We sell small toys to families with children from three years up. We need a pocket-sized toy robot that records a few seconds of a child's speech, plays it back, lights its eyes and trundles to and fro by itself on tables and hard floors. It need not steer. Children will pose its arms, lean on its head and push it along while it is running, and it has to survive that.

It is a cheap toy, sold in large numbers, so cost matters greatly. Parents change the batteries at home. The batteries must be out of a child's reach, as EN IEC 62115 requires: the cover opens only with a tool, and its screw stays with it.

The choice of processes and suppliers is open.

| Need | Target or limit |
|---|---|
| Yearly volume | 300,000 |
| Size, arms hanging | within 95 wide, 60 deep, 95 high (mm) |
| Mass with batteries | 75 g at most |
| Supply | 4.5 V, 0.5 W at most |
| Travel speed | 100 to 200 mm/s, without tipping at starts and stops |
| Play on one set of batteries | 1 hour at least |
| Arms | swing right round, lift sideways by 80° or more, stay where they are put |
| Press on the head | 50 N downward |
| Push on a hand from the side, or on any control | 15 N |
| Hand push at 0.5 m/s while running | 0.08 N·m at the driven wheels |
| Battery cover | tool needed, screw captive |

**Design reasoning**

**What has to fit, and what it may weigh**

The mass limit settles the batteries, and they settle the body. 4.5 V means three 1.5 V cells. Three AAA cells weigh about 33 g. The rest of the toy adds up to about 55 g, so they would bring it to 88 g, over the limit of 75. Three LR44 button cells weigh 3 × 1.95 = 5.9 g and stack in a bay 12 mm wide. I take them for the model that follows, though they miss the hour of play, as worked out below.

The stack stands upright in the back, behind a door. The circuit board stands upright in the head, the speaker sits in the chest, and motor and gears lie in a closed case that forms the belly. Over everything the toy is 84 mm wide across the hands, 53 deep to the tail roller and 85 high.

**Keeping a tall toy on its feet**

One motor drives both wheels on a common axle. Two motors would let it steer, but nobody asks for that, and it would double the dearest part of the drive. The wheels are 23 mm across and the axle lies 4 mm ahead of the shoulders. The third point on the floor is 32.3 mm behind the axle.

I estimate the centre of mass at 8 mm behind the axle and 39 mm up. The tail then carries a quarter of the weight, about 0.15 N. A plain skid would rub with some 0.045 N, while hard treads on a smooth floor grip with only about 0.13 N. That is too much to give away, so the tail gets a roller. It doesn't swivel, because a castor would swing round at every reversal.

The tail lifts at 8/39 = 0.2 g. At stall the wheels could push with 10 mN·m / 11.5 mm = 0.87 N, more than the toy weighs, so a sudden reverse start on a grippy mat would throw it on its face. Each run is therefore ramped over 0.2 s, which at 150 mm/s is 0.08 g, and the motor coasts to rest before it reverses. A front skid just clear of the floor would be surer, but it could catch on edges. The margin is thin and tipping stays open: how hard the toy slows as it coasts is still to be worked out and tested, and above 0.2 g that skid must go in.

**A train that survives a push**

A small flat motor, 10 × 8 × 15 mm, runs free at 11,000 rpm on 4.5 V. The circuit measures the cells' voltage and pulses the motor so that its mean stays at 3 V. That leaves 7,333 rpm running free and about 5,100 rpm at the rated load. I want about 95 rpm at the wheels. A worm would do that in one step, but it locks when the toy is pushed. Spur gears let the wheels turn the motor. Two stages of 9 to 38 teeth and one of 9 to 27 give 53.5 to 1, and 95 rpm on an 11.5 mm radius is 115 mm/s. Running torque at the axle is 0.08 mN·m × 53.5 × 0.7 = 3 mN·m, or 0.26 N at the treads. The ramp needs about 0.05 N. That is only 0.6 mN·m of the 10 mN·m at stall. Running free would be 165 mm/s, so on the level the toy does 165 × (10 − 0.6)/10 = 155 mm/s. At full drive even sagging button cells would give 6,800 rpm at the rated load, or 153 mm/s, and on the level 153 × (10 − 0.6)/(10 − 3) = 205 mm/s, over the limit of 200. That is why each ramp ends at 3 V.

The hand is the real load. 80 mN·m on the output gear's 5.4 mm pitch radius is 14.8 N on the teeth. The fast stages have module 0.3 and the first wheel is 1.5 mm wide. A last stage of that size would see 80/4.05 = 19.8 N on less than a third of the section, over four times the stress. So the last stage has module 0.4 and is 3.7 mm wide. I estimate 46 MPa at the tooth roots, against about 65 MPa at yield for acetal; this is still to be tested.

The gears are moulded acetal, which runs on steel pins and on its own kind with little grease. The two middle gears turn on 0.8 mm pins laid between case and cover, so the train drops in from above and three screws close it. The axle is cold-headed steel with a 2 mm body, a thicker 2.4 mm seat for the output gear and a collar as its stop. The gear passes over the wheel's knurl to its own seat.

A 50 N press on the crown puts about 44 N on the wheels, 22 N each. With some 4.5 mm from bearing to tread, that is 99 N·mm on a 2 mm axle, or 126 MPa, against about 300 MPa at yield for drawn C10 steel. Props inside both shells carry the press to the gear cover, close above the case's walls.

**Shells that trap everything**

I split head and body into a front and a rear shell. A left and right split would run a seam down the chest. With this one both moulds open fore and aft, and that direction also forms the face recess, the screw wells, the door opening and the cell bay. Whatever crosses the side of the toy (shoulder seats, flank slots, headband notches) is cut half into each shell at the seam and needs no slides. Walls are 1.3 mm ABS. At 300,000 a year every plastic piece is injection moulded.

Each shoulder is an acetal stub with an 11.2 mm flange behind a 9.9 mm opening, so closing the shells locks it in. For the pose, a plain tight fit would depend on two half-seats meeting within hundredths. Instead an 8 × 1 O-ring on the neck is squeezed by 0.15 mm. The arm snaps into the stub's fork and lifts sideways to a stop at 91°. An arm with its stub weighs about 2 g, so it needs less than 0.5 mN·m to hold it level. I estimate at least 2 mN·m of friction in either joint.

A 15 N push on the hand, 16 mm below the hinge, is 240 N·mm. The arm's heel takes it 4.6 mm below the hinge with 52 N, and the two hinge pips share the remaining 37 N.

**Voice, light and power**

The 20 mm speaker is glued to a closed ring behind 19 holes in the chest, and slots in the flanks vent its back. The microphone sits on the board below a slot in the crown panel. Two blue lamps shine through a smoked polycarbonate face.

The record key lies on a right-angle switch with 0.3 mm of travel. Shelves under the key keep it in but lie clear of that travel, so a hard press ends on the switch itself. The power knob is cupped over the lever of a bought slide switch.

Motor, speaker and supply leads, 0.7 mm thick, pass through the neck beside the cell bay into sockets of 2, 3 and 4 ways, so the plugs are easy to tell apart. Forks on the cell bay and gear cover hold the supply and motor leads out of the seam.

With a stalled motor, speech and lamps the toy draws 0.13 A at 3 V, which is 0.39 W. Running and talking take about 0.08 A, so 0.12 Ah would last 1.5 hours on paper. Button cells give less than their rating at such a drain. I expect less than half, so under 0.06/0.08 = 0.75 hours, which misses the hour. Before release the toy must go over to three AAAA cells of 6.5 g and about 0.5 Ah, with a fuse, as they don't limit a short by themselves the way button cells do. At 55 + 19.5 = 74.5 g they leave no weight for their longer bay, so other pieces must get lighter. Fresh AAAA cells hardly sag, so at full drive the toy would run faster still, and its 36 ohm motor alone would take 4.5²/36 = 0.56 W at stall, over the limit of 0.5. Held at 3 V it takes 3²/36 = 0.25 W, and speech, lamps and recorder add 0.04 A at 4.5 V, or 0.18 W. That makes 0.43 W, but only if the pulses follow so fast that the winding smooths its current. With slow pulses the stalled motor takes 0.56 W for two thirds of the time, or 0.38 W, which makes 0.56 W in all, over the limit. So the pulses must be fast; their rate is still to be chosen, and the losses of pulsing are still to be measured. The model that follows still lacks the AAAA cells, their longer bay and fuse, and the lighter pieces.

**Putting it together**

The front shell gets its face from outside, then lies on it and takes the speaker, board, finished drive, shoulders with arms, and headband. The rear shell is fitted out beside it with cell contacts, power switch, crown panel and key. The plugs go in, the open toy is tested, and the shell is lowered and held by four 1.7 × 6 screws, all driven from behind. The battery door hooks in by a tongue and closes with an M2 screw into a brass insert. The screw's 2 mm thread can't fall back through the door's 1.7 mm hole. Only the cells are meant to be changed.

**Check against the brief**

- Size: met, 84 × 53 × 85 mm within 95 × 60 × 95, with LR44 cells; open with the longer bay for AAAA.
- Mass: met by estimate with LR44 cells. I budgeted 53 g; the pieces add up to about 61 g. To be weighed. With AAAA cells it is open, at 74.5 g before the bay grows.
- Supply and power: met by calculation, 4.5 V and 0.39 W, with LR44 cells. With AAAA it comes to 0.43 W with fast pulses, before their losses, but to 0.56 W with slow ones, over the limit, and is to be tested.
- Speed: met by calculation, 115 mm/s at the motor's rated load and about 155 mm/s on the level, with either kind of cell as long as it can hold the motor at 3 V. Tipping is to be tested, as the tail lifts at 0.2 g and nothing catches the front.
- One hour of play: missed by estimate with LR44 cells, at under 45 minutes; to be tested with AAAA. This is the weakest target.
- Arms: lift met, 91° against 80°. The swing has no stop, but the hand passes the wheel arch with only about 0.2 mm, which play in the joints can use up. The arch's raised disc must be lowered or the hand set further out. Free passage and holding the pose are then to be tested.
- 50 N on the head: axle met at 126 of about 300 MPa; shells, props, gear cover, gear case and wheels to be tested.
- 15 N on a hand, knob or key: to be tested. The key's load goes through its switch to the solder joints.
- 0.08 N·m hand push: to be tested, at an estimated 46 of 65 MPa.
- Battery cover: tool and captive screw met; the standard's other tests are to be done.
- Recording, playback and lit eyes: not shown yet. Microphone, speaker and lamps are drawn, but the recorder and the bridges for motor and speaker aren't; they must be chosen, placed on the board and tried.
- Cost at 300,000 a year: not costed.

Two limits remain. The roller's fork clears the floor by only 1.8 mm, so carpet can stop the toy, and hard treads may slip on polished tables. The toy has to run on tables, so if the grip proves too low, the wheels must get soft tyres, which the model doesn't have.

design.py (build123d, millimetres) builds the pieces and their assembly, and ends with product, the parts list, where each made piece names the folder of its shop programs. Its other words: bodies: what moves as one, the first standing still; joins: how the copies of a body hold; joints: a tree, each at 0 in the pose drawn; holds_by: the pair that keeps a setting, or hand, or load; flexible: thin and springy; stops: copies that meet at the end of a range; couples: gears, screws, belts and cables; rolls: how it runs on the floor; cables: drawn only; order: each copy with the way it comes from, and how far; show: about six seconds of the product at work; along: threaded on before the wire is fixed; yearly: how many are made in a year; spec: the ratings, loads, sizes and flows of such a product; turn: leaves its place by turning; lead: screwed in along its way; drives: what moves each axis; tools: tool points with their payload. Part 1 of 3:

FILE: design.py
"""Pocket voice-recording robot. +x is its right, +y is forward, and the shells' upper seam lies at y = 0."""

import functools
from math import acos, atan2, cos, degrees, hypot, pi, radians, sin, sqrt, tan

from build123d import *


WALL = 1.3
DRAFT = 1.0
RIB_DRAFT = 0.6
PLAY = 0.1
LEAD_IN = 0.4
SIDES = (-1, 1)
FRONT, REAR = 1, -1

# Head: half of its outline (x, z) at the seam, from the chin to the crown
HEAD = [(0, 43.1), (5.5, 43.3), (10.5, 44.2), (14.7, 46.4), (17.4, 50.2), (18.6, 55), (19.4, 60), (19.85, 65), (20, 70), (19.5, 75.3), (17.6, 79.3), (14.2, 81.8), (9.7, 83), (4.9, 83.45), (0, 83.55)]
HEAD_BACK, HEAD_POLE, HEAD_FULLNESS = 21.75, 67.1, 4.1
BROW = [(-3, 1.002), (1, 0.999), (5, 0.994), (9, 0.988), (12.5, 0.981), (15, 0.973), (16.3, 0.96), (17.2, 0.935)]  # y, scale of the outline
BROW_Y, BROW_SWEEP, BROW_NARROWING = 17, 200, 0.03
FACE_Z, FACE_SEAT, FACE_SCALE, FACE_RISE, FACE_FULLNESS = 63, 14.2, 0.81, 5.7, 2.2
BEZEL_SCALE = 0.9
FACE_PEGS, FACE_PEG_D = [(0, 52), (0, 74)], 2.2

# Body and skirt: z, half width, front, back, y of the widest line, fullness in front and behind
TRUNK = [
    (10, 26.3, 17.5, 28.8, 4, 4, 3.8), (14, 26.6, 18.7, 28.95, 4, 4, 3.9), (18, 26.65, 19.35, 28.9, 4, 3.8, 4),
    (22, 26.5, 19.5, 28.65, 4, 3.6, 4.1), (26, 26.05, 19.2, 28.15, 3.9, 3.5, 4.1), (30, 25.3, 18.5, 27.4, 2.9, 3.5, 4.1),
    (34, 24.2, 17.4, 26.4, 1.3, 3.5, 4.1), (38, 22.8, 16, 25.1, 0.3, 3.6, 4.1), (42, 21.2, 14.4, 23.55, 0, 3.8, 4.1),
    (46, 19.5, 12.6, 21.8, 0, 4, 4.1), (50, 17.7, 10.7, 19.9, 0, 4.2, 4.1), (54, 15.8, 8.7, 17.9, 0, 4.4, 4.1),
]
SKIRT = [(9, 27.3, 18.1, 29.4, 4, 4.6, 3.8), (14, 27.7, 19.6, 29.55, 4, 4.6, 3.9), (19, 28, 20.2, 29.5, 4, 4.6, 4), (24, 27.9, 20.3, 29.2, 4, 4.6, 4.1), (30, 27.4, 19.8, 28.5, 4, 4.6, 4.1)]
SKIRT_EDGE, SKIRT_BAND, SKIRT_ROUND, BAND_ROUND = 11.3, 14.8, 0.3, 0.4
ARCH = [(12, 14), (20, 16.7), (25, 17.3), (29.5, 13.2)]  # x, radius about the axle
HUB_DISC_R, HUB_DISC_RISE = 10.8, 0.8
SEAM_STEP = (30.3, 29.8)
VENTS, VENT_W = [(36.7, -9, 8.3), (34.15, -11.3, 9.5), (31.6, -10.6, 8.7)], 1.1  # z, rear end, front end

# Shell screws, 1.7 x 6: x, z, y of the joint between well and boss
SHELL_SCREWS = [(13.6, 69.7, -5.2), (20.3, 27.9, 3)]
WELL_D = 3.45
WELL_FLOOR, WELL_BOSS_D, NEST = 1.2, 5.5, 0.8
BOSS_D, PILOT_D, PILOT_DEPTH = 3.7, 1.35, 5.6

# Wheels
AXLE_Y, AXLE_Z = 4, 11.5
AXLE_D, AXLE_L, KNURL_L = 2, 45, 4.5
GEAR_SEAT_D, AXLE_COLLAR_D, AXLE_COLLAR_T = 2.4, 3.2, 0.8  # the output gear passes over a wheel's knurl to its own seat
WHEEL_IN, TREAD_W, WHEEL_W = 19.4, 2.7, 5
WHEEL_RIBS, RIB_H, WHEEL_CAP_R = 48, 0.35, 7.3
HUB_D, HUB_IN, KNURL_GRIP = 4.2, 17.1, 0.03
ROLLER_Y, ROLLER_R, ROLLER_W, ROLLER_CROWN = -28.3, 4.35, 2, 1.3
ROLLER_HUB_D, ROLLER_HUB_W = 3.6, 2.3
STUB_D, STUB_L, STUB_CATCH = 2.5, 4.6, 0.3
FORK_W, FORK_R, FORK_TOP, FORK_SLOT, FORK_SLOT_TOP, FORK_HOLE, FORK_GATE = 8, 2.55, 14.5, 2.6, 10.1, 2.75, 2.6
FORK_CORNER, FORK_SLOT_CORNER, FORK_EDGE = 1.8, 1, 0.4
FORK_RELIEF = (5.2, -26.2, -23.5)  # width, back, front: it thins the cheeks, so that they spring

# Shoulders and arms; the arm's points are (outward, up) from its hinge
SHOULDER_Z, COLLAR_X, COLLAR_R = 44.1, 21.5, 7.1
SHOULDER_R, SHOULDER_BASE, DOME_X = 5.4, 20.1, 25.3
NECK_D, NECK_X, FLANGE_D, FLANGE_T = 8.2, 18.3, 11.2, 1.5
COLLAR_PLAY, SLIT = 0.12, 1
RING_BORE, RING_CORD, RING_SQUEEZE = 8, 1, 0.15  # metric O-ring that holds the shoulder's pose
SEAT_D, RING_X = NECK_D + 2 * (RING_CORD - RING_SQUEEZE), (NECK_X + SHOULDER_BASE - PLAY) / 2
HINGE_X, HINGE_D, ROOT_R, ROOT_W = 27, 2.6, 5, 4.7
FORK_GAP, FORK_FLOOR = ROOT_W + PLAY, HINGE_X - ROOT_R - PLAY / 2
PIP_CATCH, PIP_RAMP, CHEEK_RAMP = 0.8, (1.2, 0.45), (1.2, 0.45)  # the ramps: run, rise
RUB_D, CHEEK_SPREAD, HEEL = 4, 0.12, 4.6
CHEEK_SLOT, CHEEK_SLOT_FLOOR = (22.2, 23.3, 4), 4.3
ARM_W, ARM_WIDE_FROM, HAND_W, ARM_PARTING, ARM_WEB = 5.6, 7.5, 8.6, 1.4, 1.2
ARM_OUTER = [(2.4, ROOT_R), (9, 0.6), (13.1, -9), (13.1, -14.2)]
ARM_INNER = [(9.3, -15.2), (7.9, -6.8), (3.8, -2.3)]
ARM_CHANNEL = [(2.2, 3.8), (8.2, -0.2), (11.95, -9.1), (11.95, -12.2), (10.4, -12.6), (8.9, -6.2), (4, -0.8), (2.4, -1), (2.5, 1)]
ROOT_POCKET = [(-3.8, -3.1), (-2.3, -2.6), (-2.3, 1), (-1, 2.3), (1, 2.3), (1, 3.9), (-1.4, 3.7), (-3.5, 1.8)]
HAND = [(14.5, -12.6), (14.8, -16), (14.5, -19.2), (13.4, -19.3), (6.4, -23.7), (2.1, -22.3), (2, -21), (3.1, -20.6), (6, -21.3), (9, -19.2), (8.9, -14.3)]
HAND_POCKET = [(13.4, -14.1), (13.4, -18.1), (10.3, -20), (10.1, -15.1)]
FINGER, FINGER_STEP = [(14.3, -18.7), (6.4, -23.7), (2.5, -22.4), (2.7, -21.5), (6.2, -22.3), (13.6, -17.7)], 0.3
ARM_RANGE, STOP_FACE = 91, (4.2, 5.6)  # the raised arm meets its stop between these heights over the hinge

# Headband and ear pads
BAND_T, BAND_W, BAND_BEVEL = 1.4, 9.8, 0.8
BAND_HOLES = [(3.1, 4.6), (10.3, 4.4)]  # x, diameter
BAND_DENT = (16.6, 81.35, 3.6, 40)  # x, z, diameter, slope
PAD_OUTLINE = [(7.9, 74.8), (8.5, 70.9), (8.1, 65.3), (6.7, 59.5)]  # y, z
PAD_PROFILE = [(21.5, 75.2), (22.3, 73.3), (22.65, 70.5), (22.5, 67), (21.85, 63.3), (20.5, 59.1)]  # x, z
PAD_FLAT, PAD_BEVEL, PAD_ROUND = 4.5, 1.2, 0.4
LUG_Z, LUG_H, LUG_W, LUG_HEAD = 66.5, 1.8, 5, 4.4

# Crown panel and record key
PANEL_W, PANEL_BACK, PANEL_TOP, PANEL_FALL = 24, -12.3, 83.35, 0.8
PANEL_FOOT_Z, PANEL_FOOT_T, PANEL_FOOT_W = 79.1, 1, 26
KEY_X, KEY_Y, KEY_L, KEY_W, KEY_RISE = 5.8, -8.4, 9.2, 5.5, 0.7
KEY_TRAVEL, KEY_OVERRUN, KEY_PLAY, KEY_RAMP = 0.3, 0.4, 0.3, (1.6, 1.3)
KEY_FOOT, SHELF_X, SHELF_W = 80.5, 3.4, 1.8
MIC_SLOT = (6.5, 1.8)

# Door and cell bay
DOOR_W, DOOR_BOTTOM, DOOR_TOP, DOOR_CORNER, DOOR_GAP, DOOR_T = 15, 32, 57.9, 2, 0.17, 1.2
TAB_R, TAB_BLEND, NAIL_NOTCH, DOOR_SCREW_Z = 3.75, 0.7, 1.6, 62.4
DOOR_SLOT = (8.4, 0.9, 40.1)
DOOR_WELL_D, DOOR_SEAT = 4.2, -19
DOOR_BOSS_D, DOOR_BOSS_END, INSERT_SEAT = 6.2, -18, -16.5
INSERT_D, INSERT_L = 3, 3  # M2 heat-set insert
DOOR_RIB_T, DOOR_RIB_X, DOOR_RIB_Y = 1, (2.6, 5.3), -16.6  # the inner pair cradles the cells
CAPTIVE_NECK, CAPTIVE_L, CAPTIVE_HOLE = 1.4, 2.5, 1.7  # the screw cuts through the door once and then stays in it
CELL_D, CELL_H, CELLS = 11.6, 5.4, 3  # LR44 to IEC 60086
CELL_Y, CELL_Z = -12.8, 39.9
BAY_W, BAY_FLOOR, BAY_WALL = 12, -6.8, 1.4
CONTACT_T, CONTACT_W, CONTACT_L, CONTACT_CORNER = 0.3, 12.9, 9.5, 1.5
DIMPLE_D, DIMPLE_H = 2, 0.5
TAG_W, TAG_LEG, TAG_BEND, TAG_EYE, TAG_CORNER = 3, 3, 0.3, 1.5, 0.8
TAG_L = BAY_WALL + pi / 2 * (TAG_BEND + CONTACT_T / 2) + TAG_LEG
SPRING_D, SPRING_WIRE, SPRING_FITTED, SPRING_FREE = 5.5, 0.4, 4, 6.5
BAY_BOTTOM, BAY_TOP = CELL_Z - SPRING_FITTED - CONTACT_T, CELL_Z + CELLS * CELL_H + DIMPLE_H + CONTACT_T
TONGUE_W, TONGUE_L, TONGUE_Y = 8, 1, (-25.5, -24.5)

# Bought units
SPEAKER_D = 20  # outside diameter
SPEAKER_H = 4  # depth over all
SPEAKER_RIM = 1.6  # width of the gasket on the rim
SPEAKER_RIM_H = 0.5  # gasket thickness
SPEAKER_TRAY = 2  # basket depth, rim to floor
SPEAKER_FLOOR = 14.6  # diameter of the basket's floor
SPEAKER_CUP = 10  # magnet cup diameter
SPEAKER_VENT = 1.6  # vents in the floor
ELECTRET_MIC_D = 6  # diameter of the can
ELECTRET_MIC_H = 2.7  # height of the can, without terminals and cloth (0.2)
ELECTRET_MIC_FELT = 4.4  # diameter of the dust cloth
ELECTRET_MIC_PORT = 0.8  # sound hole under the cloth
ELECTRET_MIC_PITCH = 2.54  # between the terminals
ELECTRET_MIC_PAD = 1.3  # solder pad
ELECTRET_MIC_PAD_T = 0.2  # how far the solder stands out behind
ELECTRET_MIC_PIN_D = 0.4  # pin diameter (a capsule without pins: within the solder)
ELECTRET_MIC_PIN_L = 2  # how far the pins stand out behind (without pins: the solder's height)
SLIDE_SWITCH_L = 10.5  # body length along the travel
SLIDE_SWITCH_W = 5.7  # body width
SLIDE_SWITCH_H = 3.5  # body height, along the lever
SLIDE_SWITCH_TURN = 0  # 0: lever up from the board, 90: lever level with the board
SLIDE_SWITCH_MID = 1.75  # height of the body's middle above the board
SLIDE_SWITCH_LEVER = 2  # how far the lever stands out
SLIDE_SWITCH_LEVER_X = 2  # lever size along the travel
SLIDE_SWITCH_LEVER_Y = 1.5  # lever size across
SLIDE_SWITCH_TRAVEL = 2  # travel from one position to the next
SLIDE_SWITCH_WAYS = 2  # positions
SLIDE_SWITCH_PINS = [[-2.5, 0], [0, 0], [2.5, 0]]  # pins' places on the board, x and y
SLIDE_SWITCH_PEGS = []  # x of the frame's solder legs, if it has them
SLIDE_SWITCH_PIN = 0.6  # pin width

# Power switch
SWITCH_X, SWITCH_SLOT = 11.6, (3.4, 40, 47.7)
KNOB_Z, KNOB_D, KNOB_TIP = 45.7, 2.5, -24
KNOB_SEAT, KNOB_CUP, KNOB_ROOT, KNOB_OVERRUN = -17.3, (4.5, 10, 3), 3, 0.3
KNOB_STEM = 2.7  # the stem stands so far above the middle of the slider, which covers the slot
SWITCH_FACE, SWITCH_Z = KNOB_SEAT + KNOB_CUP[2] + 2 * PLAY, KNOB_Z - KNOB_STEM - SLIDE_SWITCH_TRAVEL / 2

# Belly, which is the gear case
WIDE_BOX = (16.9, -2.7, 11.7, 5.2)  # half width, back, front, bottom
LONG_BOX = (12.5, -26.2, 7.4)  # half width, back, bottom
KEEL_Z, CASE_WALL, BELLY_EDGE = 4.3, 1.1, 0.6
KEEL_FRONT = 9.5
DECK, DECK_T, COVER_T, COVER_RIB = 14.8, 1.2, 1.2, 3.5
CASE_NOSE, CASE_WINGS = 15, -23.5
CASE_RIBS = [(11.2, 13, FRONT), (15, -21.5, REAR)]  # x, y of the tip, shell
CASE_PROPS = [(11.2, 9.7, FRONT, 28), (11.7, -23, REAR, 21)]  # x, y of the tip, shell, top
COVER_BACK, RIB_T = -24.6, 1.1
BEARING_SCREW, TAIL_SCREW = (13.8, 8.7), (8, -22.6)
CASE_SCREWS = [*((s * BEARING_SCREW[0], BEARING_SCREW[1]) for s in SIDES), TAIL_SCREW]

# Gear train, 53.5 to 1. The last stage is coarse and wide, to bear a hand on the wheels
MODULE, OUTPUT_MODULE, SHIFT, BACKLASH = 0.3, 0.4, 0.45, 0.06
PINION_TEETH, WHEEL_TEETH, OUTPUT_TEETH = 9, 38, 27
PINION_FORM, WHEEL_FORM = (0.9, 1.3), (1.03, 1.2)  # addendum and dedendum, in modules
GEAR_X, GEAR_W = (5.3, 2.7, -1.8), (1.5, 2, 3.7)  # left face and width of the first, second and output wheel
PINION_PAST, PINION_SHROUD, END_PLAY, OUTPUT_HUB = 0.2, (0.3, 0.4), 0.12, 1.5
COVER_GAP = (0.2, 0.5)  # the cover's walls stand back from the case's posts, left and right; the right one clears the motor's pinion
GATE_X, GATE_WELL_D, GATE_WELL_DEPTH = 2.4, 2.6, 0.5
PIN_D, PIN_L, PIN_PLAY = 0.8, 12, 0.08
MOTOR_L, MOTOR_W, MOTOR_H, MOTOR_BOSS_D, MOTOR_TAGS, MOTOR_FACE = 15, 10, 8, 3.4, 5.8, 3.6
MOTOR_SHAFT_D, MOTOR_SHAFT_L, MOTOR_FLAT, PINION_X = 1, 3.2, 0.8, GEAR_X[0] - PLAY / 2
CHAMBER = (GEAR_X[2] - PINION_PAST - END_PLAY, GEAR_X[0] + GEAR_W[0] + END_PLAY)
STAGE, OUTPUT_STAGE = MODULE * (PINION_TEETH + WHEEL_TEETH) / 2, OUTPUT_MODULE * (PINION_TEETH + OUTPUT_TEETH) / 2
WHEEL_TIP, OUTPUT_TIP = MODULE * (WHEEL_TEETH / 2 + WHEEL_FORM[0] - SHIFT), OUTPUT_MODULE * (OUTPUT_TEETH / 2 + WHEEL_FORM[0] - SHIFT)
SECOND_Y = AXLE_Y - sqrt(OUTPUT_STAGE**2 - (DECK - AXLE_Z) ** 2)
FIRST_Y, MOTOR_Y = SECOND_Y - STAGE, SECOND_Y - 2 * STAGE
RATIO = (WHEEL_TEETH / PINION_TEETH) ** 2 * OUTPUT_TEETH / PINION_TEETH

# Board and speaker
BOARD_W, BOARD_H, BOARD_T, BOARD_Y, BOARD_Z = 29, 22, 1, -3.4, 68.5
BOARD_CORNER, BOARD_NOTCH = 1.5, BOSS_D / 2 + 0.2
BOARD_SCREW, BOARD_HOLE = (0, 60.5), 2.2
LEAD_D, MIC_HOLE = 0.7, 0.8  # 30 AWG leads
MOTOR_OHMS, SPEAKER_OHMS = 36, 32  # both are wound for what button cells can give
SOCKETS = {"motor": (-11.4, 2), "speaker": (-5.5, 3), "supply": (10.1, 4)}  # x, ways: each plug fits its own socket only
SOCKET_Z, SOCKET_PITCH, SOCKET_PIN, SOCKET_HOLE = 60.4, 1.25, 0.3, 0.5  # 1.25 mm wire-to-board connector, upright
SOCKET_END, SOCKET_SIDES, SOCKET_H, SOCKET_FLOOR, SOCKET_WALL, PLUG_H = 1.5, (-1.15, 2.05), 4.2, 1.3, 0.5, 4
EYE_X, EYE_Z, LED_D, LED_PITCH = 7.5, 66, 3, 2.54
LED_STAND = FACE_SEAT - WALL - 2 - BOARD_Y
MIC_AT = (-6, 75)
TACT_Z, TACT_REACH = 75.6, 3.15  # PTS645 right-angle switch: its row of pins, and from there to the plunger's tip
TACT_TOP = TACT_Z + TACT_REACH
TACT_PINS = [(-2.25, 0, 1), (2.25, 0, 1), (-3.5, -2.5, 1.3), (3.5, -2.5, 1.3)]  # x, y, hole
SPEAKER_Z, SPEAKER_Y = 31.5, 11.5
GRILLE_D, GRILLE_RINGS = 1.4, [(0, 1), (3, 6), (6, 12)]  # radius, holes
CLIP_W, CLIP_L, CLIP_T = 2 * LEAD_D + PLAY, 3.5, 1  # forks that keep the leads out of the seam
SUPPLY_CLIP, MOTOR_CLIP = (4.2, 44), (-12.6, 0.5)


# ---------------------------------------------------------------- plain features

def plane_at(axis, at):
    """Sketch planes: X takes (y, z), Y takes (x, z), Z takes (x, y)."""
    return {"X": Plane.YZ.offset(at), "Y": Plane.XZ.offset(-at), "Z": Plane.XY.offset(at)}[axis]


def pulled(sketch, axis, start, end, draft=0.0):
    """A sketch extruded along an axis; a positive draft narrows it toward the end."""
    face = sketch.faces()[0]
    length = (end - start) * (-1 if axis == "Y" else 1)
    solid = Solid.extrude(face, (0, 0, abs(length)))
    if draft:
        solid = solid.draft([f for f in solid.faces() if abs(f.normal_at().Z) < 0.5], Plane.XY, draft)
    return plane_at(axis, start) * (solid if length > 0 else solid.mirror(Plane.XY))


def prism(axis, points, start, end, draft=0.0, corner=0.0):
    with BuildSketch() as outline:
        Polygon(*points, align=None)
        if corner:
            fillet(outline.vertices(), corner)
    return pulled(outline.sketch, axis, start, end, draft)


def block(axis, us, vs, start, end, draft=0.0, corner=0.0):
    (u0, u1), (v0, v1) = sorted(us), sorted(vs)
    return prism(axis, [(u0, v0), (u1, v0), (u1, v1), (u0, v1)], start, end, draft, corner)


def oblong(axis, a, b, width, start, end, draft=0.0):
    """A round-ended bar between the centres a and b."""
    with BuildSketch() as outline:
        SlotCenterPoint(((a[0] + b[0]) / 2, (a[1] + b[1]) / 2), b, width)
    return pulled(outline.sketch, axis, start, end, draft)


def rod(axis, at, d, start, end, draft=0.0):
    """A round pin of diameter d at its start; a positive draft narrows it toward the end."""
    way = {"X": Vector(1, 0, 0), "Y": Vector(0, 1, 0), "Z": Vector(0, 0, 1)}[axis] * (1 if end > start else -1)
    base = Plane(plane_at(axis, start).from_local_coords(at), x_dir=(0, 1, 0) if axis == "Z" else (0, 0, -1), z_dir=way)
    length = abs(end - start)
    return Solid.make_cone(d / 2, d / 2 - length * tan(radians(draft)), length, base) if draft else Solid.make_cylinder(d / 2, length, base)


def turned(points):
    """A solid of revolution about Z from (radius, z)."""
    with BuildPart() as solid:
        with BuildSketch(Plane.XZ):
            Polygon(*points, align=None)
        revolve(axis=Axis.Z)
    return solid.part


def span(centre, size):
    return (centre - size / 2, centre + size / 2)


def both_sides(half):
    """A symmetric outline from its right half."""
    return [*half, *((-u, v) for u, v in reversed(half) if u)]


# ---------------------------------------------------------------- the skin

def full_curve(angle, fullness):
    """A point of a superellipse; below 0 degrees it runs straight on."""
    c, s = cos(radians(angle)), sin(radians(angle))
    if s < 0:
        return c / abs(c), s / abs(c)
    r = (abs(c) ** fullness + s**fullness) ** (-1 / fullness)
    return r * c, r * s


def head_points(inset=0.0, size=1.0, centre=FACE_Z, narrow=0.0):
    ring = both_sides(HEAD)
    points = []
    for before, (x, z), after in zip(ring[-1:] + ring, ring, ring[1:] + ring[:1]):
        dx, dz = after[0] - before[0], after[1] - before[1]
        points.append((size * (1 - narrow) * (x - inset * dz / hypot(dx, dz)), centre + size * (z + inset * dx / hypot(dx, dz) - centre)))
    return points


def head_section(y, size, inset=0.0, centre=FACE_Z, narrow=0.0):
    points = [Vector(x, y, z) for x, z in head_points(inset, size, centre, narrow)]
    return Wire([Edge.make_spline(points, periodic=True, parameters=list(range(len(points) + 1)))])


@functools.cache
def head(side, inset):
    if side == FRONT:
        rows = [*BROW[:4], (FACE_SEAT - inset, BROW[4][1])] if inset else BROW
        return Solid.make_loft([head_section(y, size, inset, narrow=BROW_NARROWING * (y / BROW_Y) ** 2) for y, size in rows])
    curve = [full_curve(angle, HEAD_FULLNESS) for angle in (-12, -4, 4, 12, 20, 28, 36, 44, 52, 60, 68, 76, 83, 88.5)]
    return Solid.make_loft([head_section(-v * (HEAD_BACK - inset - 0.15 * u * u), u * (1 - v * tan(radians(DRAFT))), inset, HEAD_POLE) for u, v in curve])


def bell(rows, side, inset):
    """The front or rear half of a body through level sections; it runs on past the seam with its draft."""
    sections = []
    for k, (z, half, front, back, widest, *fullness) in enumerate(rows):
        below, above = rows[max(k - 1, 0)], rows[min(k + 1, len(rows) - 1)]
        wall = lambda i: inset * hypot(1, (above[i] - below[i]) / (above[0] - below[0]))
        half, depth = half - wall(1), front - wall(2) - widest if side == FRONT else back - wall(3) + widest
        curve = [full_curve(angle, fullness[side == REAR]) for angle in range(-20, 201, 10)]
        points = [Vector(u * (half - v * depth * tan(radians(DRAFT))), widest + side * v * depth, z) for u, v in curve]
        sections.append(Wire([Edge.make_spline(points, parameters=list(range(len(points)))), Edge.make_line(points[-1], points[0])]))
    return Solid.make_loft(sections)


def about_axle(half):
    """A solid of revolution about the main axle from its right half, (x, radius)."""
    profile = [(0, -half[-1][0]), *((r, -x) for x, r in reversed(half)), *((r, x) for x, r in half), (0, half[-1][0])]
    return Plane((0, AXLE_Y, AXLE_Z), x_dir=(0, 0, -1), z_dir=(1, 0, 0)) * turned(profile)


def floor_level(side, z):
    """All that lies under a floor which rises from the seam by its draft."""
    rise = 40 * tan(radians(RIB_DRAFT))
    return prism("X", [(AXLE_Y - side * 40, z - rise), (AXLE_Y + side * 40, z + rise), (AXLE_Y + side * 40, 0), (AXLE_Y - side * 40, 0)], -40, 40)


def seam(side):
    """All that lies on that side of the stepped seam."""
    return prism("X", [(0, 110), (0, SEAM_STEP[0]), (AXLE_Y, SEAM_STEP[1]), (AXLE_Y, -20), (side * 60, -20), (side * 60, 110)], -60, 60)


@functools.cache
def figure(side, inset):
    """Head and body, inset from the outside."""
    return head(side, inset).fuse(bell(TRUNK, side, inset))


@functools.cache
def room(side, inset):
    """The hollow of a shell, with the wheel arches."""
    arches = bell(SKIRT, side, inset - 0.3) & about_axle([(x, r - 1.3 * inset) for x, r in ARCH])
    return figure(side, inset).fuse(arches).cut(floor_level(side, SKIRT_EDGE + inset))


@functools.cache
def skin(side):
    fall = 36 * tan(radians(RIB_DRAFT))
    band = prism("X", [(AXLE_Y, 0), (AXLE_Y, SKIRT_BAND), (AXLE_Y - 36, SKIRT_BAND - fall), (AXLE_Y - 36, 0)], -40, 40)
    with BuildPart() as solid:
        add(figure(side, 0))
        add(bell(SKIRT, side, 0) & about_axle(ARCH).fuse(band))  # raised band, climbing over the wheels
        discs = about_axle([(26, HUB_DISC_R + 0.8), (30, HUB_DISC_R - 0.5)])
        add(bell(SKIRT, side, -HUB_DISC_RISE) & discs.cut(block("X", (-20, 20), (-5, 30), -23, 23)))
        for s in SIDES:  # shoulder collars
            collar = rod("X", (0, SHOULDER_Z), 2 * COLLAR_R, s * COLLAR_X, s * 15, -4)
            add(collar.fillet(0.5, [collar.edges().filter_by(GeomType.CIRCLE).sort_by(SortBy.RADIUS)[0]]))
        add(floor_level(side, SKIRT_EDGE), mode=Mode.SUBTRACT)
        add(seam(-side), mode=Mode.SUBTRACT)
        flats = solid.faces().filter_by(GeomType.PLANE).sort_by(Axis.Z)
        fillet([e for e in flats[0].edges() if abs(e.center().Y - AXLE_Y) > 0.01], SKIRT_ROUND)
        if side == REAR:
            ledge = next(f for f in solid.faces().filter_by(GeomType.PLANE).sort_by(Axis.Z) if f.normal_at().Z > 0.99)
            fillet(ledge.edges().sort_by(SortBy.LENGTH)[-1], BAND_ROUND)
    return solid.part


# ---------------------------------------------------------------- openings that cross the seam

def vents(side, more=0.0):
    cuts = []
    for z, back, front in VENTS:
        end = front if side == FRONT else back
        r = VENT_W / 2 + more - abs(end) * tan(radians(RIB_DRAFT))
        with BuildSketch() as slot:
            with BuildLine():
                tip = end + side * (more - r)
                Polyline((tip, z + r), (0, z + VENT_W / 2 + more), (-side, z + VENT_W / 2 + more), (-side, z - VENT_W / 2 - more), (0, z - VENT_W / 2 - more), (tip, z - r))
                ThreePointArc((tip, z - r), (tip + side * r, z), (tip, z + r))
            make_face()
        cuts += [pulled(slot.sketch, "X", s * 19, s * 60) for s in SIDES]
    return cuts


def shoulder_seats(more=0.0):
    flange, collar = FLANGE_D / 2 + 0.25 + more, SHOULDER_R + COLLAR_PLAY + more
    seat = turned([(0, 12), (flange, 12), (flange, NECK_X + more), (SEAT_D / 2 + more, NECK_X + 0.05 + more), (SEAT_D / 2 + more, SHOULDER_BASE - 1.5 * PLAY - more),
                   (collar, SHOULDER_BASE - PLAY - more), (collar, 60), (0, 60)])
    return [Plane((0, 0, SHOULDER_Z), x_dir=(0, 0, -1), z_dir=(s, 0, 0)) * seat for s in SIDES]


def lug_notches(side, more=0.0):
    return [block("X", (-side, side * (LUG_W / 2 + PLAY + more)), span(LUG_Z, LUG_H + PLAY + 2 * more), s * 17, s * 60) for s in SIDES]


def floor_window(side, more=0.0):
    """The opening for the wheels and the belly."""
    wheel_in, wheel_out, reach = WHEEL_IN - 0.6, WHEEL_IN + WHEEL_W + 0.7, AXLE_Z + 0.7
    well = [(wheel_out + 0.2, -side * 2), (wheel_out, 8), (wheel_out - 2, reach), (wheel_in, reach)]
    if side == FRONT:
        half = [*well, (wheel_in - 0.1, WIDE_BOX[2] + 2 * PLAY - AXLE_Y)]
        half[0] = (half[0][0], -2)
    else:
        half = [(wheel_out + 0.2, -2), *well[1:3], (LONG_BOX[0] + 0.4, reach), (LONG_BOX[0] + 0.2, AXLE_Y - LONG_BOX[1] + 2 * PLAY)]
    outline = [(x + more, AXLE_Y + side * (d + more)) for x, d in half]
    return prism("Z", both_sides(outline), -20, SKIRT_EDGE + WALL + 0.5)


def fork_notch():
    return block("Y", span(0, FORK_W + 2 * PLAY), (-20, FORK_TOP + PLAY), -25, -60)


def panel_window(more=0.0):
    return prism("Z", both_sides([(PANEL_W / 2 + PLAY + more, PANEL_BACK - PLAY - more), (PANEL_W / 2 + 0.25 + more, 1)]), PANEL_FOOT_Z - PLAY / 2, 110)


def door_outline(grow=0.0, notch=0.0):
    with BuildSketch() as outline:
        with Locations((0, (DOOR_BOTTOM + DOOR_TOP) / 2)):
            RectangleRounded(DOOR_W + 2 * grow, DOOR_TOP - DOOR_BOTTOM + 2 * grow, DOOR_CORNER + grow)
        SlotCenterPoint((0, DOOR_TOP - TAB_R), (0, DOOR_SCREW_Z + notch), 2 * (TAB_R + grow), rotation=0)
        if grow < TAB_BLEND / 2:
            fillet([v for v in outline.vertices() if abs(v.Y - DOOR_TOP - grow) < 0.01 and abs(v.X) < TAB_R + 1], TAB_BLEND - grow)
    return outline.sketch


def tongue_window():
    return block("Y", span(0, TONGUE_W + 1), (DOOR_BOTTOM - 3, BAY_BOTTOM - BAY_WALL + 0.1), -10, -30, RIB_DRAFT)


def case_ribs(side):
    """Ledges carry the gear case by its deck. Props pass the body's weight to its cover, straight above the case's walls."""
    ribs, under, over = [], DECK - DECK_T - PLAY, DECK + COVER_T + PLAY / 2
    edge, far = (CASE_NOSE if side == FRONT else CASE_WINGS) + side * PLAY, side * 32
    for x, tip, shell in CASE_RIBS:
        slot = prism("X", [(tip - shell, under - 2 * LEAD_IN), (tip + shell * LEAD_IN, under), (edge, under), (edge, 30), (tip - shell, 30)], -30, 30)
        ribs += [block("Y", span(s * x, RIB_T), (10, over + 1), tip, far, -RIB_DRAFT).cut(slot) for s in SIDES if shell == side]
    for x, tip, shell, top in CASE_PROPS:
        mouth = prism("X", [(tip - shell, over + 2 * LEAD_IN), (tip + shell * LEAD_IN, over), (far, over - 0.2), (far, 0), (tip - shell, 0)], -30, 30)
        ribs += [block("Y", span(s * x, RIB_T), (over - 1, top), tip, far, -RIB_DRAFT).cut(mouth) for s in SIDES if shell == side]
    return ribs


def shoulder_pads(side):
    """They thicken the wall for the shoulders' seats."""
    pad = [(NECK_X, COLLAR_R - 0.3), (NECK_X, -FLANGE_D / 2 - 0.3), (SHOULDER_BASE - 0.5, 0.3 - COLLAR_R), (26, 0.3 - COLLAR_R), (26, COLLAR_R - 0.3)]
    return [prism("Y", [(s * x, SHOULDER_Z + z) for x, z in pad[::s]], -side, side * 24, -RIB_DRAFT) for s in SIDES]


def pilot(axis, at, start, way):
    """The cored hole for a thread-forming screw."""
    return rod(axis, at, PILOT_D + 0.05, start, start + way * PILOT_DEPTH, RIB_DRAFT)


# ---------------------------------------------------------------- shells and door

def face_recess():
    return Solid.make_loft([head_section(FACE_SEAT, FACE_SCALE + 0.008), head_section(FACE_SEAT + 1, FACE_SCALE + 0.012), head_section(BROW_Y + 0.2, BEZEL_SCALE)], ruled=True)


def boss_cores(more=0.0):
    """Long bosses are cored from the front, behind the face."""
    x, z, joint = SHELL_SCREWS[0]
    return [rod("Y", at, 2.2 + 2 * more, FACE_SEAT + 1, end + PILOT_DEPTH + 1.2 - more, RIB_DRAFT) for at, end in (((-x, z), joint), ((x, z), joint), (BOARD_SCREW, BOARD_Y))]


def grille(more=0.0):
    """Sound holes in the chest."""
    places = [(r * sin(2 * pi * k / count), SPEAKER_Z + r * cos(2 * pi * k / count)) for r, count in GRILLE_RINGS for k in range(count)]
    return [rod("Y", at, GRILLE_D + 2 * more, SPEAKER_Y, 22) for at in places]


@functools.cache
def make_front_shell():
    inside = FACE_SEAT - WALL
    with BuildPart() as fittings:
        for s in SIDES:
            for x, z, joint in SHELL_SCREWS:
                add(rod("Y", (s * x, z), BOSS_D, joint, 22, -RIB_DRAFT))
                add(block("Y", (s * x, s * (x + 8)), span(z, 0.9), max(joint, 0) + 2, 22, -RIB_DRAFT))
            x, z, joint = SHELL_SCREWS[0]
            add(block("Y", (s * x, s * (x - 3.4)), span(z, 0.9), BOARD_Y, 22, -RIB_DRAFT))  # the board's shoulder
            add(rod("Y", (s * EYE_X, EYE_Z), LED_D + 2.2, inside - 1, 22, -RIB_DRAFT))
        add(rod("Y", BOARD_SCREW, BOSS_D, BOARD_Y, 22, -DRAFT))
        add([rod("Y", at, FACE_PEG_D + 2, inside - 2, 22, -RIB_DRAFT) for at in FACE_PEGS])
        centre, r = (0, SPEAKER_Z), SPEAKER_D / 2
        seat = rod("Y", centre, SPEAKER_D - 0.2, SPEAKER_Y, 22, -RIB_DRAFT)  # a closed ring: the cone's front is open to the grille alone
        add(seat.cut(rod("Y", centre, SPEAKER_D - 2.4, SPEAKER_Y, 22, RIB_DRAFT)))
        guide = block("Y", (r - 0.5, r + 1.3), span(0, 1), SPEAKER_Y - 1.5, 22, -RIB_DRAFT)
        add([Pos(0, 0, SPEAKER_Z) * Rot(0, turn, 0) * guide for turn in (-30, -150, 90)])
        add(case_ribs(FRONT) + shoulder_pads(FRONT))
        add(rod("Y", centre, SPEAKER_D + 2 * PLAY, SPEAKER_Y, SPEAKER_Y - 3, -10), mode=Mode.SUBTRACT)
    with BuildPart() as shell:
        add(skin(FRONT))
        add(block("Z", (-30, 30), (10, 30), 41, 90).cut(rod("Z", (0, BROW_Y - BROW_SWEEP), 2 * BROW_SWEEP, 40, 91).rotate(Axis((0, BROW_Y - BROW_SWEEP, 0), (0, 0, 1)), 180)), mode=Mode.SUBTRACT)
        add(room(FRONT, WALL).cut(fittings.part), mode=Mode.SUBTRACT)
        x, z, joint = SHELL_SCREWS[0]
        add([rod("Y", (s * x, z), BOSS_D, joint, 1, -RIB_DRAFT) for s in SIDES] + [rod("Y", BOARD_SCREW, BOSS_D, BOARD_Y, 1, -DRAFT)])
        add([block("Y", (s * x, s * (x - 3.4)), span(z, 0.9), BOARD_Y, 1, -RIB_DRAFT) for s in SIDES])
        x, z, joint = SHELL_SCREWS[1]
        add([rod("Y", (s * x, z), BOSS_D, joint, AXLE_Y + 1, -RIB_DRAFT) for s in SIDES])
        add(face_recess(), mode=Mode.SUBTRACT)
        add([*vents(FRONT), *shoulder_seats(), *lug_notches(FRONT), floor_window(FRONT), *boss_cores(), *grille()], mode=Mode.SUBTRACT)
        add([pilot("Y", (s * x, z), joint, 1) for s in SIDES for x, z, joint in SHELL_SCREWS] + [pilot("Y", BOARD_SCREW, BOARD_Y, 1)], mode=Mode.SUBTRACT)
        add([rod("Y", (s * EYE_X, EYE_Z), LED_D + 2 * PLAY, 10, 15) for s in SIDES] + [rod("Y", at, FACE_PEG_D, 10, 15) for at in FACE_PEGS], mode=Mode.SUBTRACT)
    return shell.part


def wells(more=0.0):
    return [rod("Y", (s * x, z), WELL_D + 2 * more, joint - WELL_FLOOR + more, -34, -RIB_DRAFT) for s in SIDES for x, z, joint in SHELL_SCREWS]


def cell_bay(more=0.0):
    return block("Y", span(0, BAY_W + 2 * more), (BAY_BOTTOM - more, BAY_TOP + more), BAY_FLOOR + more, -30, -RIB_DRAFT, more)


def contact_grooves(more=0.0):
    """They take the side edges of the two contact plates."""
    return [block("Y", span(0, CONTACT_W + 2 * PLAY + 2 * more), (z - s * more, z + s * (CONTACT_T + PLAY + more)), BAY_FLOOR + more, -30, -RIB_DRAFT) for s, z in ((1, BAY_BOTTOM), (-1, BAY_TOP))]


def door_boss_seat(more=0.0):
    return oblong("Y", (0, BAY_TOP - 3), (0, DOOR_SCREW_Z + NAIL_NOTCH), DOOR_BOSS_D + 0.5 + 2 * more, DOOR_BOSS_END + more, -24, -RIB_DRAFT)


def switch_slot(more=0.0):
    w, low, high = SWITCH_SLOT
    return oblong("Y", (SWITCH_X, low + w / 2), (SWITCH_X, high - w / 2), w - PLAY + 2 * more, KNOB_SEAT, -28, -RIB_DRAFT)


@functools.cache
def make_rear_shell():
    slider = KNOB_CUP[1] + SLIDE_SWITCH_TRAVEL + 2 * KNOB_OVERRUN
    with BuildPart() as fittings:
        for s in SIDES:
            for x, z, joint in SHELL_SCREWS:
                add(rod("Y", (s * x, z), WELL_BOSS_D, joint + NEST, -32, -RIB_DRAFT))
            x, z, joint = SHELL_SCREWS[1]
            add(block("Y", (s * (x + 1), s * (x + 8)), span(z, 3), 0, -32, -RIB_DRAFT))
            add(block("Y", (s * (PANEL_W / 2 - 1), s * (PANEL_FOOT_W / 2 + 1.3)), (PANEL_FOOT_Z - 1.1, 86), -5.4, -24, -RIB_DRAFT))  # rails for the crown panel
        add(cell_bay(BAY_WALL))
        ledge = pulled(door_outline(1.2, NAIL_NOTCH), "Y", -16, -32, -RIB_DRAFT) & prism("X", [(-24.4, 30), (-21.5, 40), (-17.5, 49.5), (INSERT_SEAT, 58), (INSERT_SEAT, 72), (-32, 72), (-32, 30)], -12, 12)
        add(ledge.cut(tongue_window()))
        add(rod("Y", (0, DOOR_SCREW_Z), 2 * INSERT_D, INSERT_SEAT + INSERT_L, INSERT_SEAT - 0.5, -RIB_DRAFT))
        add([block("Y", span(SUPPLY_CLIP[0] + s * (CLIP_W + CLIP_T) / 2, CLIP_T), span(SUPPLY_CLIP[1], 3), BAY_FLOOR + BAY_WALL + CLIP_L, BAY_FLOOR + 0.5, -RIB_DRAFT) for s in SIDES])
        add(block("Y", (BAY_W / 2 + 0.5, SWITCH_X + SLIDE_SWITCH_W / 2 + 1.1), span(SWITCH_Z, slider + 2.2), SWITCH_FACE + 2.6, -30, -RIB_DRAFT))
        add(case_ribs(REAR) + shoulder_pads(REAR))
    with BuildPart() as shell:
        add(skin(REAR))
        add(room(REAR, WALL).cut(fittings.part), mode=Mode.SUBTRACT)
        add(pulled(door_outline(DOOR_GAP, NAIL_NOTCH), "Y", -15, -32).cut(figure(REAR, WALL)), mode=Mode.SUBTRACT)
        add([cell_bay(), *contact_grooves(), door_boss_seat(), switch_slot(), *wells()], mode=Mode.SUBTRACT)
        add([*vents(REAR), *shoulder_seats(), *lug_notches(REAR), floor_window(REAR), fork_notch(), panel_window()], mode=Mode.SUBTRACT)
        add(block("Y", span(0, PANEL_FOOT_W + 2 * PLAY), span(PANEL_FOOT_Z + PANEL_FOOT_T / 2, PANEL_FOOT_T + PLAY), PANEL_BACK - PLAY, -5, -RIB_DRAFT), mode=Mode.SUBTRACT)
        for x, z, joint in SHELL_SCREWS:
            add([rod("Y", (s * x, z), d, start, joint + 2) for s in SIDES for d, start in ((BOSS_D + 0.15, joint), (2, joint - 2))], mode=Mode.SUBTRACT)
            add([rod("Y", (s * x, z), BOSS_D + 0.15, joint + NEST - LEAD_IN, joint + NEST + PLAY, -40) for s in SIDES], mode=Mode.SUBTRACT)
        for s in SIDES:  # shelves under the record key: they keep it in, and lie clear of the switch's travel
            top = KEY_FOOT - KEY_TRAVEL - KEY_OVERRUN
            add(block("Y", span(KEY_X + s * SHELF_X, SHELF_W), (top - 1.2, top), KEY_Y + KEY_W / 2, -24, -RIB_DRAFT) & figure(REAR, WALL / 2))
        add([block("Y", span(0, TAG_W + 2 * PLAY), (z, z + s * (CONTACT_T + 2 * PLAY)), BAY_FLOOR - 0.5, BAY_FLOOR + 2) for s, z in ((1, BAY_BOTTOM), (-1, BAY_TOP))], mode=Mode.SUBTRACT)
        add(block("Y", span(SWITCH_X, KNOB_CUP[0] + 0.3), span(SWITCH_Z, slider), KNOB_SEAT, SWITCH_FACE + 3, -RIB_DRAFT), mode=Mode.SUBTRACT)
        add(block("Y", span(SWITCH_X, KNOB_CUP[0] - 1.4), (SWITCH_Z - slider / 2, SWITCH_SLOT[1] - WALL), KNOB_SEAT, -28, RIB_DRAFT) & figure(REAR, WALL), mode=Mode.SUBTRACT)  # cores the seat
        add(block("Y", span(SWITCH_X, SLIDE_SWITCH_W + 2 * PLAY), span(SWITCH_Z, SLIDE_SWITCH_L + 2 * PLAY), SWITCH_FACE, SWITCH_FACE + 3), mode=Mode.SUBTRACT)  # the switch sits on a ledge at each side of the slider
        add(rod("Y", (0, DOOR_SCREW_Z), INSERT_D, INSERT_SEAT + INSERT_L, INSERT_SEAT, RIB_DRAFT), mode=Mode.SUBTRACT)  # the insert is pressed in hot, down to the pocket's floor
        add(rod("Y", (0, DOOR_SCREW_Z), 2.3, DOOR_BOSS_END - 1, INSERT_SEAT + 1), mode=Mode.SUBTRACT)
    return shell.part


@functools.cache
def make_door():
    (inner, outer), top = DOOR_RIB_X, BAY_TOP - TONGUE_L - 0.8
    cradle = CELL_Y - sqrt((CELL_D / 2 + PLAY) ** 2 - (inner - DOOR_RIB_T / 2) ** 2)
    rake = prism("X", [(DOOR_RIB_Y + 0.1, DOOR_SLOT[2] + 6), (DOOR_RIB_Y + 0.1, BAY_BOTTOM), (DOOR_RIB_Y - 6, BAY_BOTTOM)], -10, 10)
    with BuildPart() as fittings:
        add(rod("Y", (0, DOOR_SCREW_Z), DOOR_BOSS_D, DOOR_BOSS_END, -24))
        for s in SIDES:  # the outer ribs run past the slot, the inner ones on to the screw's boss
            add(block("Y", span(s * inner, DOOR_RIB_T), (DOOR_SLOT[2] + 1.2, DOOR_SCREW_Z), cradle, -28, -RIB_DRAFT))
            add(block("Y", span(s * outer, DOOR_RIB_T), (BAY_BOTTOM + 0.8, top), DOOR_RIB_Y, -28, -RIB_DRAFT).cut(rake))
    with BuildPart() as door:
        add(pulled(door_outline(), "Y", -15, -32))
        add(figure(REAR, 0), mode=Mode.INTERSECT)
        add(figure(REAR, DOOR_T).cut(fittings.part), mode=Mode.SUBTRACT)
        add(block("Y", span(0, TONGUE_W), (DOOR_BOTTOM, DOOR_BOTTOM + TONGUE_L), TONGUE_Y[1], TONGUE_Y[0] - 0.7))  # tongue
        add(block("Y", span(0, TONGUE_W), (DOOR_BOTTOM - TONGUE_L, DOOR_BOTTOM), *TONGUE_Y))
        add([rod("Y", (0, DOOR_SCREW_Z), DOOR_WELL_D, DOOR_SEAT, -24), rod("Y", (0, DOOR_SCREW_Z), CAPTIVE_HOLE, -17, -24)], mode=Mode.SUBTRACT)
        add(block("Y", span(0, DOOR_SLOT[0]), span(DOOR_SLOT[2], DOOR_SLOT[1]), -15, -30), mode=Mode.SUBTRACT)
    return door.part


# ---------------------------------------------------------------- face, headband, keys

def dome(inset):
    curve = [full_curve(angle, FACE_FULLNESS) for angle in (-8, 4, 16, 28, 40, 52, 64, 74, 82, 88.5)]
    return Solid.make_loft([head_section(FACE_SEAT + v * (FACE_RISE - inset), FACE_SCALE * u * (1 - v * 0.015), 1.5 * inset) for u, v in curve])


@functools.cache
def make_face_panel():
    with BuildPart() as face:
        add(dome(0))
        add(block("Y", (-20, 20), (40, 85), FACE_SEAT, 10), mode=Mode.SUBTRACT)
        add(dome(1.2), mode=Mode.SUBTRACT)
        for at in FACE_PEGS:
            peg = rod("Y", at, FACE_PEG_D - 0.15, FACE_SEAT - 3, FACE_SEAT + 3.6)
            add(peg.chamfer(0.3, None, [peg.edges().filter_by(GeomType.CIRCLE).sort_by(Axis.Y)[0]]))
    return face.part


def arch_section(y, inner, outer, first):
    """A strip that follows the head's outline from its point `first` over the crown."""
    rims = [[Vector(x, y, z) for x, z in head_points(-off)[first:len(both_sides(HEAD)) + 1 - first]] for off in (inner, outer)]
    curves = [Edge.make_spline(rim, parameters=list(range(len(rim)))) for rim in rims]
    return Wire([curves[0], Edge.make_line(rims[0][-1], rims[1][-1]), curves[1].reversed(), Edge.make_line(rims[1][0], rims[0][0])])


def band_holes():
    return [rod("Z", (s * x, 0), d, 78, 95) for s in SIDES for x, d in BAND_HOLES]


def band_dents():
    x, z, d, slope = BAND_DENT
    with BuildSketch() as oval:
        Ellipse(d / 2 * cos(radians(slope)), d / 2)
    return [Pos(s * x, 0) * pulled(oval.sketch, "Z", 76, 95) & Location((s * x, 0, z), (0, s * slope, 0)) * Solid.make_box(20, 20, 30, Plane((-10, -10, 0))) for s in SIDES]

@functools.cache
def make_headband():
    slope, half = tan(radians(RIB_DRAFT)), BAND_W / 2
    with BuildPart() as pad:
        sections = []
        for y, drop in ((-9, PAD_BEVEL + 0.3), (-PAD_FLAT, 0.25), (0, 0), (PAD_FLAT, 0.25), (9, PAD_BEVEL + 0.3)):
            rim = [Vector(x - drop * (1 if k < 4 else 0.7 if k < 5 else 0.4), y, z) for k, (x, z) in enumerate(PAD_PROFILE)]
            sections.append(Wire([Edge.make_spline(rim, parameters=list(range(len(rim)))), *Wire.make_polygon([rim[-1], (17, y, rim[-1].Z), (17, y, rim[0].Z), rim[0]], close=False).edges()]))
        add(Solid.make_loft(sections))
        with BuildSketch() as outline:
            with BuildLine():
                for s in SIDES:
                    Spline(*[(s * y, z) for y, z in PAD_OUTLINE])
                for (y, z), crown in ((PAD_OUTLINE[0], 0.1), (PAD_OUTLINE[-1], -0.1)):
                    Polyline((-y, z), (0, z + crown), (y, z))
            make_face()
            fillet([v for v in outline.vertices() if abs(v.X) > 1], 2.6)
        add(pulled(outline.sketch, "X", 16, 24), mode=Mode.INTERSECT)
        add(Solid.make_loft([head_section(y, 1, -0.05 - abs(y) * slope) for y in (-10, 0, 10)], ruled=True), mode=Mode.SUBTRACT)
        fillet(pad.faces().sort_by(Axis.X)[-1].edges(), PAD_ROUND)
    with BuildPart() as lug:  # trapped in the seam
        add(block("Y", (18, 21), span(LUG_Z, LUG_H), -LUG_W / 2, LUG_W / 2))
        add(block("Y", (17.1, 18.3), span(LUG_Z, LUG_HEAD), -LUG_W / 2, LUG_W / 2))
    with BuildPart() as band:
        rows = [(-half, BAND_T - 0.6), (BAND_BEVEL - half, BAND_T - 0.05), (0, BAND_T + 0.05), (half - BAND_BEVEL, BAND_T - 0.05), (half, BAND_T - 0.6)]
        add(Solid.make_loft([arch_section(y, 0.08 + abs(y) * slope, t, 8) for y, t in rows], ruled=True))
        add([pad.part, lug.part, pad.part.mirror(Plane.YZ), lug.part.mirror(Plane.YZ)])
        add(band_holes() + band_dents(), mode=Mode.SUBTRACT)
    return band.part


def crown_curve(rise, front, back):
    """All that lies under the panel's crown, raised by rise."""
    r = (PANEL_W / 2) ** 2 / (2 * PANEL_FALL)
    return rod("Y", (0, PANEL_TOP - r), 2 * (r + rise), front, back)


@functools.cache
def make_crown_panel():
    with BuildPart() as panel:
        add(block("Z", span(0, PANEL_W), (PANEL_BACK, -PLAY), PANEL_FOOT_Z, 85, RIB_DRAFT, 0.5))
        add(crown_curve(0, 1, -15), mode=Mode.INTERSECT)
        add(block("Z", span(0, PANEL_W - 2.2), (-15, 1), 78, 85, RIB_DRAFT).fuse(block("Z", (-15, 15), (-5.5, 1), 78, 85, RIB_DRAFT)) & crown_curve(-WALL, 2, -16), mode=Mode.SUBTRACT)
        add([block("Z", (s * (PANEL_W / 2 - 0.6), s * PANEL_FOOT_W / 2), (PANEL_BACK + 0.6, -5.8), PANEL_FOOT_Z, PANEL_FOOT_Z + PANEL_FOOT_T) for s in SIDES])
        add(block("Z", span(-KEY_X, KEY_L), span(KEY_Y, KEY_W), 80, 85, 0, 0.5) & crown_curve(0.2, 1, -15).cut(crown_curve(-0.5, 1, -15)))
        add(block("Z", span(-KEY_X, MIC_SLOT[0]), span(KEY_Y, MIC_SLOT[1]), 80, 85, 0, 0.5), mode=Mode.SUBTRACT)
        add(block("Z", span(KEY_X, KEY_L + 0.3), span(KEY_Y, KEY_W + 0.3), 80, 85, 0, 0.6), mode=Mode.SUBTRACT)
    return panel.part


@functools.cache
def make_record_key():
    (back, front), (run, rise) = span(KEY_Y, KEY_W - 1), KEY_RAMP
    with BuildPart() as key:
        add(block("Z", span(KEY_X, KEY_L), span(KEY_Y, KEY_W), KEY_FOOT, 85, 0, 0.5) & crown_curve(KEY_RISE, 1, -15))
        add(block("Z", (KEY_X - KEY_L / 2 - 0.9, KEY_X + KEY_L / 2), span(KEY_Y, KEY_W + 1.7), KEY_FOOT, 85, 0, 0.5) & crown_curve(-WALL - KEY_PLAY, 1, -15))  # flange
        add(block("Z", span(KEY_X, KEY_L - 2), span(KEY_Y, KEY_W - 2), 79, 82.5), mode=Mode.SUBTRACT)
        add(prism("X", [(back, 82.6), (back, TACT_TOP), (front - run, TACT_TOP), (front, TACT_TOP + rise), (front, 82.6)], *span(KEY_X, 1.2)))  # bears on the switch, and rides up on it as the shells close
    return key.part


@functools.cache
def make_switch_knob():
    """Along z, from the slider's face to the tip."""
    w, length, depth = KNOB_CUP
    with BuildPart() as knob:
        Box(w, length, depth, align=(Align.CENTER, Align.CENTER, Align.MAX))
        with Locations((0, KNOB_STEM)):
            Cone(KNOB_ROOT / 2, KNOB_D / 2, KNOB_SEAT + PLAY - KNOB_TIP, align=(Align.CENTER, Align.CENTER, Align.MIN))
        fillet(knob.edges().group_by(Axis.Z)[-1], 0.35)
        add(block("Z", span(0, SLIDE_SWITCH_LEVER_Y + PLAY), span(0, SLIDE_SWITCH_LEVER_X + PLAY), -depth, SLIDE_SWITCH_LEVER - depth + PLAY), mode=Mode.SUBTRACT)
        add([block("Z", span(0, w - 2.4), (s * 2.1, s * (length / 2 - 1)), -depth, -1.2, DRAFT) for s in SIDES], mode=Mode.SUBTRACT)
    return knob.part


# ---------------------------------------------------------------- shoulders and arms

def arm_back():
    """The arm's outer curve as it lies at the raised stop: two points (x, z) of the shoulder."""
    curve = Edge.make_three_point_arc(*ARM_OUTER[:3]).rotate(Axis.Z, ARM_RANGE)
    line = lambda z: Edge.make_line((-20, z), (0, z))
    return [(HINGE_X + curve.intersect(line(z))[0].X, z) for z in STOP_FACE]


def fork_gap(more=0.0):
    """What one slide forms: the gap for the arm's root, the ramps at its mouth, and two slits that let each cheek run on as a leaf to the flange."""
    (x0, z0), (x1, z1) = arm_back()
    stop = [(x1, 8 + more), (x1, z1), (x0, z0), (FORK_FLOOR, z0 - 0.8)]
    gap = prism("Y", [*stop, (FORK_FLOOR, -8 - more), (32 + more, -8 - more), (32 + more, 8 + more)], -FORK_GAP / 2, FORK_GAP / 2)
    slits = [block("X", (s * FORK_GAP / 2, s * (FORK_GAP / 2 - SLIT)), (-8 - more, 8 + more), NECK_X - PLAY, HINGE_X) for s in SIDES]
    (run, rise), start = CHEEK_RAMP, HINGE_X + HINGE_D / 2 + 0.3
    ramp = [(start, FORK_GAP / 2), (start + run, FORK_GAP / 2 + rise), (32 + more, FORK_GAP / 2 + rise)]
    return gap.fuse(*slits, prism("Z", [*ramp, *((x, -y) for x, y in reversed(ramp))], *span(0, HINGE_D)))


@functools.cache
def make_shoulder():
    """Along x, about the shoulder's axis. The cheeks spread for the arm before the stub is laid in the shells; the collar then keeps them shut."""
    neck, end = NECK_D / 2, NECK_X - PLAY - FLANGE_T
    with BuildPart() as stub:
        with BuildSketch():
            with BuildLine():
                Polyline((DOME_X, SHOULDER_R), (SHOULDER_BASE, SHOULDER_R), (SHOULDER_BASE, neck), (NECK_X - PLAY, neck), (NECK_X - PLAY, FLANGE_D / 2), (end, FLANGE_D / 2), (end, 0), (DOME_X + SHOULDER_R, 0))
                RadiusArc((DOME_X + SHOULDER_R, 0), (DOME_X, SHOULDER_R), -SHOULDER_R)
            make_face()
        revolve(axis=Axis.X)
        add(fork_gap(), mode=Mode.SUBTRACT)
        for s in SIDES:
            add(rod("Y", (HINGE_X, 0), HINGE_D, 0, s * 6), mode=Mode.SUBTRACT)
            add(block("Y", CHEEK_SLOT[:2], span(0, CHEEK_SLOT[2]), s * CHEEK_SLOT_FLOOR, s * 6, 0, 0.4), mode=Mode.SUBTRACT)
    return stub.part


def make_shoulder_ring():
    with BuildPart() as ring:
        Torus((RING_BORE + RING_CORD) / 2, RING_CORD / 2)
    return ring.part


@functools.cache
def make_right_arm():
    """About its hinge, which lies along y."""
    with BuildSketch() as bow:
        with BuildLine():
            ThreePointArc(*ARM_OUTER[:3])
            Polyline(*ARM_OUTER[2:], ARM_INNER[0])
            ThreePointArc(*ARM_INNER)
            Polyline(ARM_INNER[-1], (0, -3), (-ROOT_R, -HEEL), (-ROOT_R, 0))  # the heel stops the arm as it hangs
            RadiusArc((-ROOT_R, 0), (0, ROOT_R), ROOT_R)
            Line((0, ROOT_R), ARM_OUTER[0])
        make_face()
    with BuildSketch() as channel:
        with BuildLine():
            ThreePointArc(*ARM_CHANNEL[:3])
            Polyline(*ARM_CHANNEL[2:5])
            ThreePointArc(*ARM_CHANNEL[4:7])
            Polyline(*ARM_CHANNEL[6:], ARM_CHANNEL[0])
        make_face()
    r, pad, tip, (run, rise) = (HINGE_D - PLAY) / 2, FORK_GAP / 2 + CHEEK_SPREAD, FORK_GAP / 2 + PIP_CATCH, PIP_RAMP
    with BuildPart() as arm:
        for s in SIDES:
            add(pulled(bow.sketch, "Y", ARM_PARTING, s * ARM_W / 2, DRAFT))
        for s in SIDES:
            add(rod("Y", (0, 0), 2 * ARM_WIDE_FROM, s * ROOT_W / 2, s * 5), mode=Mode.SUBTRACT)
        add([prism("Y", HAND, ARM_PARTING, s * HAND_W / 2, DRAFT, 0.4) for s in SIDES])
        for steps, end in ((1, -HAND_W / 6), (2, HAND_W / 2)):  # three fingers, each a step longer than the one behind
            add(prism("Y", [(x, z - steps * FINGER_STEP) for x, z in FINGER], ARM_PARTING, end, DRAFT, 0.3))
        for s in SIDES:
            web = ARM_PARTING + s * ARM_WEB / 2 - 0.3
            add(pulled(channel.sketch, "Y", web, s * 5, -RIB_DRAFT), mode=Mode.SUBTRACT)
            add(prism("Y", HAND_POCKET, s * 5, web, DRAFT, 0.3), mode=Mode.SUBTRACT)
            add(prism("Y", ROOT_POCKET, s * 3, web, DRAFT), mode=Mode.SUBTRACT)
            add(Rot(-90 * s, 0, 0) * turned([(0, 2), (RUB_D / 2 + 0.3, 2), (RUB_D / 2 + 0.3, ROOT_W / 2), (RUB_D / 2 - 0.2, pad), (0, pad)]))  # spreads the cheek, whose spring holds the pose; the cheek is drawn unsprung
            add(rod("Y", (0, 0), 2 * r, s * 2, s * tip) & prism("Z", [(-r - 0.1, 0), (-r - 0.1, s * (tip - rise)), (run - r - 0.1, s * tip), (2 * r, s * tip), (2 * r, 0)], -2, 2))  # the pip is ramped on its way in, and square where it bears
    return arm.part


@functools.cache
def make_left_arm():
    with BuildPart() as arm:
        add(make_right_arm())
        mirror(about=Plane.YZ, mode=Mode.REPLACE)
    return arm.part
